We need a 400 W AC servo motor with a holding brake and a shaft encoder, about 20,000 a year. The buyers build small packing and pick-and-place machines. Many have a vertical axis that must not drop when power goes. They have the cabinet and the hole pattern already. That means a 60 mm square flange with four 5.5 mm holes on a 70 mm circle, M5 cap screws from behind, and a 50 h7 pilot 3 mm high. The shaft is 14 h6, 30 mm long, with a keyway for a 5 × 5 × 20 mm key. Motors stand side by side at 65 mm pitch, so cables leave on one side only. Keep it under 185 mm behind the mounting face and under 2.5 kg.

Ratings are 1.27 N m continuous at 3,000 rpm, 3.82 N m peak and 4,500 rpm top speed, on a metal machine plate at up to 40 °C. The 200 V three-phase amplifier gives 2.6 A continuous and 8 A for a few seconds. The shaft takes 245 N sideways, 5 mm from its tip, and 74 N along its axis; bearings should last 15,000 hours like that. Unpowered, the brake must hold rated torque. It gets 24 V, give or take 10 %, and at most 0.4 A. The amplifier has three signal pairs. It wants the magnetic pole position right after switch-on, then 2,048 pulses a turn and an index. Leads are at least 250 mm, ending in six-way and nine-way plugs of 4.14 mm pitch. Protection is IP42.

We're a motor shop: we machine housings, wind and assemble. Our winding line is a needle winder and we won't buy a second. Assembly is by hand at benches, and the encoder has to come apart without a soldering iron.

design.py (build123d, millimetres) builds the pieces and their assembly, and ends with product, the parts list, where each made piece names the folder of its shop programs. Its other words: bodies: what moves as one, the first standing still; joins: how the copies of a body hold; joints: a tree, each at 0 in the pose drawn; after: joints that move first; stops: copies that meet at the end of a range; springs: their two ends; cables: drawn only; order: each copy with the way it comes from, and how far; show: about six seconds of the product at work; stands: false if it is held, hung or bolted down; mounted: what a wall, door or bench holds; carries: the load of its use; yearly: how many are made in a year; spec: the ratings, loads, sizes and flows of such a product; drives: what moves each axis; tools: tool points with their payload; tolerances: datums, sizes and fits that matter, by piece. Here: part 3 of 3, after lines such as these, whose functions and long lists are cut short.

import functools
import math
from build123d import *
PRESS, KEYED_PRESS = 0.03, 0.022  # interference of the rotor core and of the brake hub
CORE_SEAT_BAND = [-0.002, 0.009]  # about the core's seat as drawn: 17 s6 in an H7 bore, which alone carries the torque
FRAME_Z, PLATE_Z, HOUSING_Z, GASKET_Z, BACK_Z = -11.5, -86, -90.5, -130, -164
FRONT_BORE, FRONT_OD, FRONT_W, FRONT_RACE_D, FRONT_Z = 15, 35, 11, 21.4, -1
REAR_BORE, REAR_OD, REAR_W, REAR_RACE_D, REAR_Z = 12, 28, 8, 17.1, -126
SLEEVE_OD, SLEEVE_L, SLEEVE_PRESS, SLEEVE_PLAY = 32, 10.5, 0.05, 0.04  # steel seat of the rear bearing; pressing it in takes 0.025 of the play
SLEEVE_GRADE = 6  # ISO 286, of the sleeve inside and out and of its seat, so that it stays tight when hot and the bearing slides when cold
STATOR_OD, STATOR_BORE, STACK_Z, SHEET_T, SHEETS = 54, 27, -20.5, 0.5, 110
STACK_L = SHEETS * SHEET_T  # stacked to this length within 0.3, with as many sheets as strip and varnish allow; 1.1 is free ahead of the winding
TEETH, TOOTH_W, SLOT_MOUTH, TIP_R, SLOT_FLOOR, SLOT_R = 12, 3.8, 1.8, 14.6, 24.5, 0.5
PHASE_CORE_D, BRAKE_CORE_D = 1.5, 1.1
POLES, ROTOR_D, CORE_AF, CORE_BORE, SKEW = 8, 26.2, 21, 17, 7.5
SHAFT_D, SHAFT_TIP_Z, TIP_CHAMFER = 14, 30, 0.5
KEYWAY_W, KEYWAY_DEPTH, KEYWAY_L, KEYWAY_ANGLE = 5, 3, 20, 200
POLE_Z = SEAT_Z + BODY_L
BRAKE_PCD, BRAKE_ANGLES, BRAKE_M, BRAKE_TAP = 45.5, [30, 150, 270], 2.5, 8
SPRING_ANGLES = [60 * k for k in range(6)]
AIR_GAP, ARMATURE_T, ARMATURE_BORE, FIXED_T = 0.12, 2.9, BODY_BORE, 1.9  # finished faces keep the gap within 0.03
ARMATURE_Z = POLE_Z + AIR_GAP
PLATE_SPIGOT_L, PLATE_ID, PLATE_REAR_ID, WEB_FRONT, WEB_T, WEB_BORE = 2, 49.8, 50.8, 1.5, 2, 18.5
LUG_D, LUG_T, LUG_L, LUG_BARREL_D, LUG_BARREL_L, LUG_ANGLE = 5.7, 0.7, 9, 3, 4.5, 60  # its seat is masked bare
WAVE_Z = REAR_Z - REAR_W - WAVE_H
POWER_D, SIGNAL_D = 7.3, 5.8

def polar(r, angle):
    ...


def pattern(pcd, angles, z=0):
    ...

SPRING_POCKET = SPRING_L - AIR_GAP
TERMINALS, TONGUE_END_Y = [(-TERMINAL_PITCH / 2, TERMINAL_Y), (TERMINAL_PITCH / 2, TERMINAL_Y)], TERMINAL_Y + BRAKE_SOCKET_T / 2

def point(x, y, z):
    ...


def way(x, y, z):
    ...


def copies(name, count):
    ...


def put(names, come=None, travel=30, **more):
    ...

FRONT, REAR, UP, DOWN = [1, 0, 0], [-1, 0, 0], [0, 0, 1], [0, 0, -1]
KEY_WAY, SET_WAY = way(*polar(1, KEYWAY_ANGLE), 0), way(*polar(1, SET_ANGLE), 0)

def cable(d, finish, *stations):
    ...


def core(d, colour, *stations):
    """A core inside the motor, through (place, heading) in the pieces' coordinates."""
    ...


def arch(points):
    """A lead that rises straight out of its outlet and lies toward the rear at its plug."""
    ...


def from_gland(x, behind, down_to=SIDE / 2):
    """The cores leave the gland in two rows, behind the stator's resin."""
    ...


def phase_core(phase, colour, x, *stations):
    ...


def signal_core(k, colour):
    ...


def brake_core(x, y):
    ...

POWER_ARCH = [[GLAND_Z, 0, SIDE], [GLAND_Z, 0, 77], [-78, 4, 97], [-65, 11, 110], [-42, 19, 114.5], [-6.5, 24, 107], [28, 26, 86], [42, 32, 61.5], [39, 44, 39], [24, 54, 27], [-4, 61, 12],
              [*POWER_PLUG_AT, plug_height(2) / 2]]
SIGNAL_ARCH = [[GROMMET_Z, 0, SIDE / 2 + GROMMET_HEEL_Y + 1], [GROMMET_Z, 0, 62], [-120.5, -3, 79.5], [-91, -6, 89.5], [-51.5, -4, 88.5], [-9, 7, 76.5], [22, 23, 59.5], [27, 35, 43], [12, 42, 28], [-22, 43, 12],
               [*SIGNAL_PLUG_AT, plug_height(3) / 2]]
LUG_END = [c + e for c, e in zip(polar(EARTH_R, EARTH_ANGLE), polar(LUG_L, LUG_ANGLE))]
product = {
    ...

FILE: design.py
    "tolerances": {
        "Brake housing": {"features": [{"at": [SLEEVE_OD / 2, 0, WAVE_Z - HOUSING_Z + SLEEVE_L / 2], "size": f"JS{SLEEVE_GRADE}"}]},
        "Bearing sleeve": {"features": [{"at": [(SLEEVE_OD + SLEEVE_PRESS) / 2, 0, SLEEVE_L / 2], "size": f"js{SLEEVE_GRADE}"},
                                        {"at": [(REAR_OD + SLEEVE_PLAY) / 2, 0, SLEEVE_L / 2], "size": f"JS{SLEEVE_GRADE}"}]},
        "Shaft": {"features": [{"at": [(CORE_BORE + PRESS) / 2, 0, STACK_Z - STACK_L / 2], "size": CORE_SEAT_BAND}]},
    },
    "bodies": {
        "frame": ["Flange bracket-1"],
        "rotor": ["Shaft-1", "Rotor core-1", *copies("Balance ring", 2), *copies("Magnet", 2 * POLES), "Rotor band-1", "Front bearing inner-1", "Rear bearing inner-1", "Circlip-1",
                  "Hub key-1", "Brake hub-1", "Friction disc-1", "Gap shim-1", "Disc hub-1", "Code disc-1", "Set screw-1"],  # the friction disc also floats along its hub
        "armature": ["Armature-1"],
    },
    "joins": [
        *[[name, "Stator frame-1", "press"] for name in copies("Lamination", SHEETS)],  # the frame is shrunk on at 150 C
        *[[a, b, "glue"] for a, b in zip(copies("Lamination", SHEETS), copies("Lamination", SHEETS)[1:])],
        ["End insulator-1", f"Lamination-{SHEETS}", "glue"], ["End insulator-2", "Lamination-1", "glue"],  # pegged, wound over and then bonded by the resin
        *[[a, b, "glue"] for a, b in zip(copies("Slot liner", TEETH), copies("Stator coil", TEETH))],
        *[[name, "End insulator-1", "tie"] for name in copies("Stator coil", TEETH)],
        *[[name, "Connection ring-1", "solder"] for name in copies("Stator coil", TEETH)],
        *[["Winding resin-1", name, "glue"] for name in ("Stator frame-1", "Connection ring-1", *copies("End insulator", 2), *copies("Slot wedge", TEETH))],
        *[[name, "Shaft-1", "press"] for name in ("Rotor core-1", "Brake hub-1", "Front bearing inner-1", "Rear bearing inner-1")],
        *[[name, "Shaft-1", "glue"] for name in copies("Balance ring", 2)],
        *[[name, "Rotor core-1", "glue"] for name in copies("Magnet", 2 * POLES)],
        ["Rotor band-1", "Magnet-1", "tie"], ["Circlip-1", "Shaft-1", "snap"],
        ["Brake coil-1", "Bobbin-1", "tie"], ["Bobbin-1", "Magnet body-1", "glue"], ["Brake socket-1", "Bobbin-1", "glue"], ["Brake coil-1", "Brake socket-1", "solder"],
        *[["Brake resin-1", name, "glue"] for name in ("Magnet body-1", "Bobbin-1", "Brake coil-1")], ["Brake plug-1", "Brake socket-1", "press"],
        ["Bearing sleeve-1", "Brake housing-1", "press"], ["Brake dowel-1", "Brake housing-1", "press"], *[[name, "Encoder base-1", "press"] for name in copies("Detector dowel", 2)],
        ["Code disc-1", "Disc hub-1", "glue"], ["Grating-1", "Detector chip-1", "glue"], ["Detector chip-1", "Detector board-1", "solder"],
        ["Board header-1", "Detector board-1", "solder"], ["Header socket-1", "Main board-1", "solder"], ["Lamp-1", "Main board-1", "solder"],
        ["Board socket-1", "Main board-1", "solder"], ["Board plug-1", "Board socket-1", "press"],  # the plug latches in its socket
        *[["Gland base-1", name, "glue"] for name in ("Stator frame-1", "Adapter plate-1", "Brake housing-1")],  # screwed down on a bed of sealant
        ["Label-1", "Stator frame-1", "glue"],
    ],
    "joints": [
        {"name": "shaft", "type": "hinge", "on": "frame", "moves": "rotor", "at": point(0, 0, FRONT_Z - FRONT_W / 2), "axis": FRONT, "after": {"brake": AIR_GAP}},
        {"name": "brake", "type": "slide", "on": "frame", "moves": "armature", "at": point(0, 0, ARMATURE_Z), "axis": REAR, "range": [0, AIR_GAP]},
    ],
    "stops": [{"joint": "brake", "at": 0, "between": ["Armature-1", "Friction disc-1"]}, {"joint": "brake", "at": AIR_GAP, "between": ["Armature-1", "Magnet body-1"]}],
    "springs": [{"copy": name, "from": ["frame", point(x, y, POLE_Z - SPRING_POCKET)], "to": ["armature", point(x, y, ARMATURE_Z)]}
                for name, (x, y, _) in zip(copies("Brake spring", len(SPRING_ANGLES)), pattern(BRAKE_PCD, SPRING_ANGLES))],
    # With the magnets at 90 C and iron losses taken off, 0.53 N m/A: 2.4 A gives the rated torque and 8 A gives 3.9 N m. At 4500 rpm it makes 150 V.
    # The springs' 139 N hold 2 x 0.35 x 139 N x 18.1 mm = 1.76 N m. Hot and on 21.6 V the brake's coil pulls 247 N across the widest new gap, 0.15,
    # and 179 N across 0.2; it lifts the armature until wear has opened the gap to 0.23.
    "drives": [{"joint": "shaft", "by": ["Stator coil-1", "Magnet-1"], "rated": 1.27, "peak": 3.82, "speed": 27000, "brake": True}],
    "tools": [{"on": "Shaft-1", "at": point(0, 0, SHAFT_TIP_Z - 5), "payload_kg": 25}],
    "carries": [{"on": ["Shaft-1"], "newtons": 245}],
    "stands": False,
    "mounted": ["Flange bracket-1"],
    # Supply, all from the amplifier's cabinet, which has the fuses and the overload trip, and whose stop button cuts the phases and the brake's 24 V:
    #   U, V, W   200 V three-phase, 2.6 A (8 A for 3 s): power plug 1 to 3, 0.5 mm2 cores, connection ring, twelve coils in star
    #   earth     power plug 4, 0.5 mm2 core, lug on the adapter plate
    #   brake     24 V DC, 0.3 A, from the cabinet's brake relay: power plug 5 and 6, 0.3 mm2 cores, brake plug and socket, brake coil
    #   encoder   5 V DC, 0.1 A: encoder plug 7 (0 V) and 8, main board, lamp, and by header and socket the detector board;
    #             pairs A, B and Z return on 1 to 6, the shield on 9
    # The gland clamps the power lead; the encoder lead is bonded into its grommet. Each lead is drawn whole up to its plug, where its cores fan out
    "cables": [
        cable(POWER_D, "#161618 plastic", *arch(POWER_ARCH)),
        cable(SIGNAL_D, "#2c2c2c rubber", *arch(SIGNAL_ARCH)),
        phase_core("U", "red", 0.8, from_gland(0.8, 0.5, 24), ((6, 17.5, -85), (0.78, -0.62, -0.1)), ((18.6, 8.9, -86.6), (0.82, -0.57, 0))),
        phase_core("V", "white", 2.4, from_gland(2.4, 0.5, 26.5), ((6, 21.8, -85), (0.85, -0.45, -0.3)), ((12, 18.7, -86.6), (0.9, -0.43, 0))),
        phase_core("W", "blue", -2.4, from_gland(-2.4, 0.5, 26.5), ((-6, 21.8, -85), (-0.85, -0.45, -0.3)), ((-12, 18.7, -86.6), (-0.9, -0.43, 0))),
        core(PHASE_CORE_D, "green", from_gland(-0.8, 0.4), from_gland(-0.8, 0.5, 24), ((-6, 17.5, -85), (-0.78, -0.62, -0.1)), ((*LUG_END, PLATE_Z - WEB_FRONT + LUG_BARREL_D / 2), (*polar(-1, LUG_ANGLE), 0))),
        *[brake_core(x, y) for x, y in TERMINALS],
        *[signal_core(k, colour) for k, colour in enumerate(("blue", "light blue", "yellow", "orange", "green", "light green", "black", "red", "grey"))],
    ],
    # Screws without a lock washer get thread locker. Tie screws are drawn up to 1200 N, cover screws to 600 N.
    "order": [
        put("Flange bracket-1"),
        put("O-ring-1", REAR, 10),
        {"group": "rotor", "steps": [
            put("Shaft-1"), put("Balance ring-1", REAR, 135), put("Rotor core-1", REAR, 135), put("Balance ring-2", REAR, 80),
            *[put(name, way(*polar(1, KEYWAY_ANGLE + k // POLES * SKEW + k * 360 / POLES), 0), 10) for k, name in enumerate(copies("Magnet", 2 * POLES))],
            put("Rotor band-1", in_place="wound"),
            put(["Front bearing inner-1", "Front bearing outer-1"], FRONT, 45), put("Circlip-1", FRONT, 35)]},
        put("@rotor", REAR, 50),
        put("Bearing plate-1", REAR, 140), put(copies("Bearing screw", 3), FRONT, 20),
        {"group": "stator", "steps": [
            put("Lamination-1"), *[put(name, FRONT, 5) for name in copies("Lamination", SHEETS)[1:]],
            put("End insulator-1", FRONT, 10), put("End insulator-2", REAR, 10), put(copies("Slot liner", TEETH), FRONT, 65),
            put(copies("Stator coil", TEETH), in_place="wound"), put(copies("Slot wedge", TEETH), FRONT, 65),
            put("Connection ring-1", REAR, 10), put("Stator frame-1", REAR, 75), put("Winding resin-1", in_place="poured")]},
        put("@stator", REAR, 140),
        {"group": "plate", "steps": [
            put("Adapter plate-1"), put("Earth lug-1", FRONT, 10),
            {"group": "earth screw", "steps": [put("Earth screw-1"), put("Earth washer-1", REAR, 10)]}, put("@earth screw", FRONT, 10)]},
        put("@plate", REAR, 70),
        put("Hub key-1", KEY_WAY, 4), put("Brake hub-1", REAR, 62),

        {"group": "housing", "steps": [
            put("Brake housing-1"), put("Bearing sleeve-1", FRONT, 50), put("Brake dowel-1", FRONT, 40),
            put("Wave washer-1", FRONT, 50), put(["Rear bearing inner-1", "Rear bearing outer-1"], FRONT, 50),
            {"group": "brake", "steps": [
                put("Magnet body-1"),
                {"group": "coil", "steps": [put("Bobbin-1"), put("Brake socket-1", FRONT, 5), put("Brake coil-1", in_place="wound")]}, put("@coil", FRONT, 20),
                put("Brake resin-1", in_place="poured"),
                put(copies("Brake spring", 6), FRONT, 20), put(copies("Brake spacer", 3), FRONT, 10), put("Armature-1", FRONT, 10), put("Friction disc-1", FRONT, 10),
                put("Fixed plate-1", FRONT, 10), put(copies("Plate screw", 3), FRONT, 20)]},
            put("@brake", FRONT, 40), put(copies("Brake screw", 3), REAR, 25), put("Brake plug-1", FRONT, 10)]},
        # The brake is lifted, so that its disc finds the hub; a tube through the boss presses on the bearing's inner ring.
        put("@housing", REAR, 65), put(copies("Tie screw", 4), REAR, 125),
        put("Gland base-1", UP, 10), put([*copies("Ear screw", 2), "Tab screw-1"], UP, 15), put("Gland seal-1", UP, 10), put("Gland nut-1", UP, 15),
        {"group": "base", "steps": [put("Encoder base-1"), put(copies("Detector dowel", 2), REAR, 8)]},
        put("@base", REAR, 15), put(copies("Base screw", 2), REAR, 15),
        {"group": "detector", "steps": [put("Detector board-1"), put("Detector chip-1", REAR, 5), put("Grating-1", REAR, 5), put("Board header-1", REAR, 5)]},
        put("@detector", REAR, 15), put(copies("Detector screw", 2), REAR, 15), put("Gap shim-1", REAR, 15),
        {"group": "disc", "steps": [put("Disc hub-1"), put("Code disc-1", REAR, 10)]},
        put("@disc", REAR, 15), put("Set screw-1", SET_WAY, 8),
        put("Lamp holder-1", REAR, 20),
        {"group": "main", "steps": [put("Main board-1"), put(["Lamp-1", "Header socket-1"], FRONT, 5), put("Board socket-1", REAR, 5)]},
        put("@main", REAR, 15), put(copies("Board screw", 4), REAR, 20), put("Board plug-1", UP, 8),
        # Phasing: a key through the lamp holder's slot holds the loose hub at its index, while direct current from U to V pulls the rotor onto a pole.
        # The key then locks the hub, and the base is turned in its slots for the last degree or two.
        put("Cover gasket-1", REAR, 30),
        {"group": "cover", "steps": [put("Encoder cover-1"), put("Grommet-1", FRONT, 10)]},
        put("@cover", REAR, 35),
        *[step for k in range(1, 5) for step in ({"group": f"screw {k}", "steps": [put(f"Cover screw-{k}"), put(f"Spring washer-{k}", FRONT, 40)]}, put(f"@screw {k}", REAR, 40))],
        put("Label-1", UP, 5), put(["Power plug-1", "Encoder plug-1"], UP, 20),
    ],
    "show": [{"move": {"brake": AIR_GAP}, "seconds": 0.4}, {"move": {"shaft": 90}, "seconds": 0.7}, {"move": {"shaft": 180}, "seconds": 0.7},
             {"move": {"shaft": 1260}, "seconds": 2, "steady": True}, {"move": {"shaft": 0}, "seconds": 2}, {"move": {"brake": 0}, "seconds": 0.4}],
    "spec": {"grams": 2200, "volts": 200, "watts": 400, "ip": 42, "mates": [["Flange bracket-1", "PCD 70"]],
             "loads": [{"on": "Shaft-1", "newtons": 245, "way": DOWN, "at": point(0, 0, SHAFT_TIP_Z - 5)}, {"on": "Shaft-1", "newtons": 74, "way": REAR, "at": point(0, 0, SHAFT_TIP_Z)},
                       {"joint": "shaft", "newton_metres": 3.82}]},
}
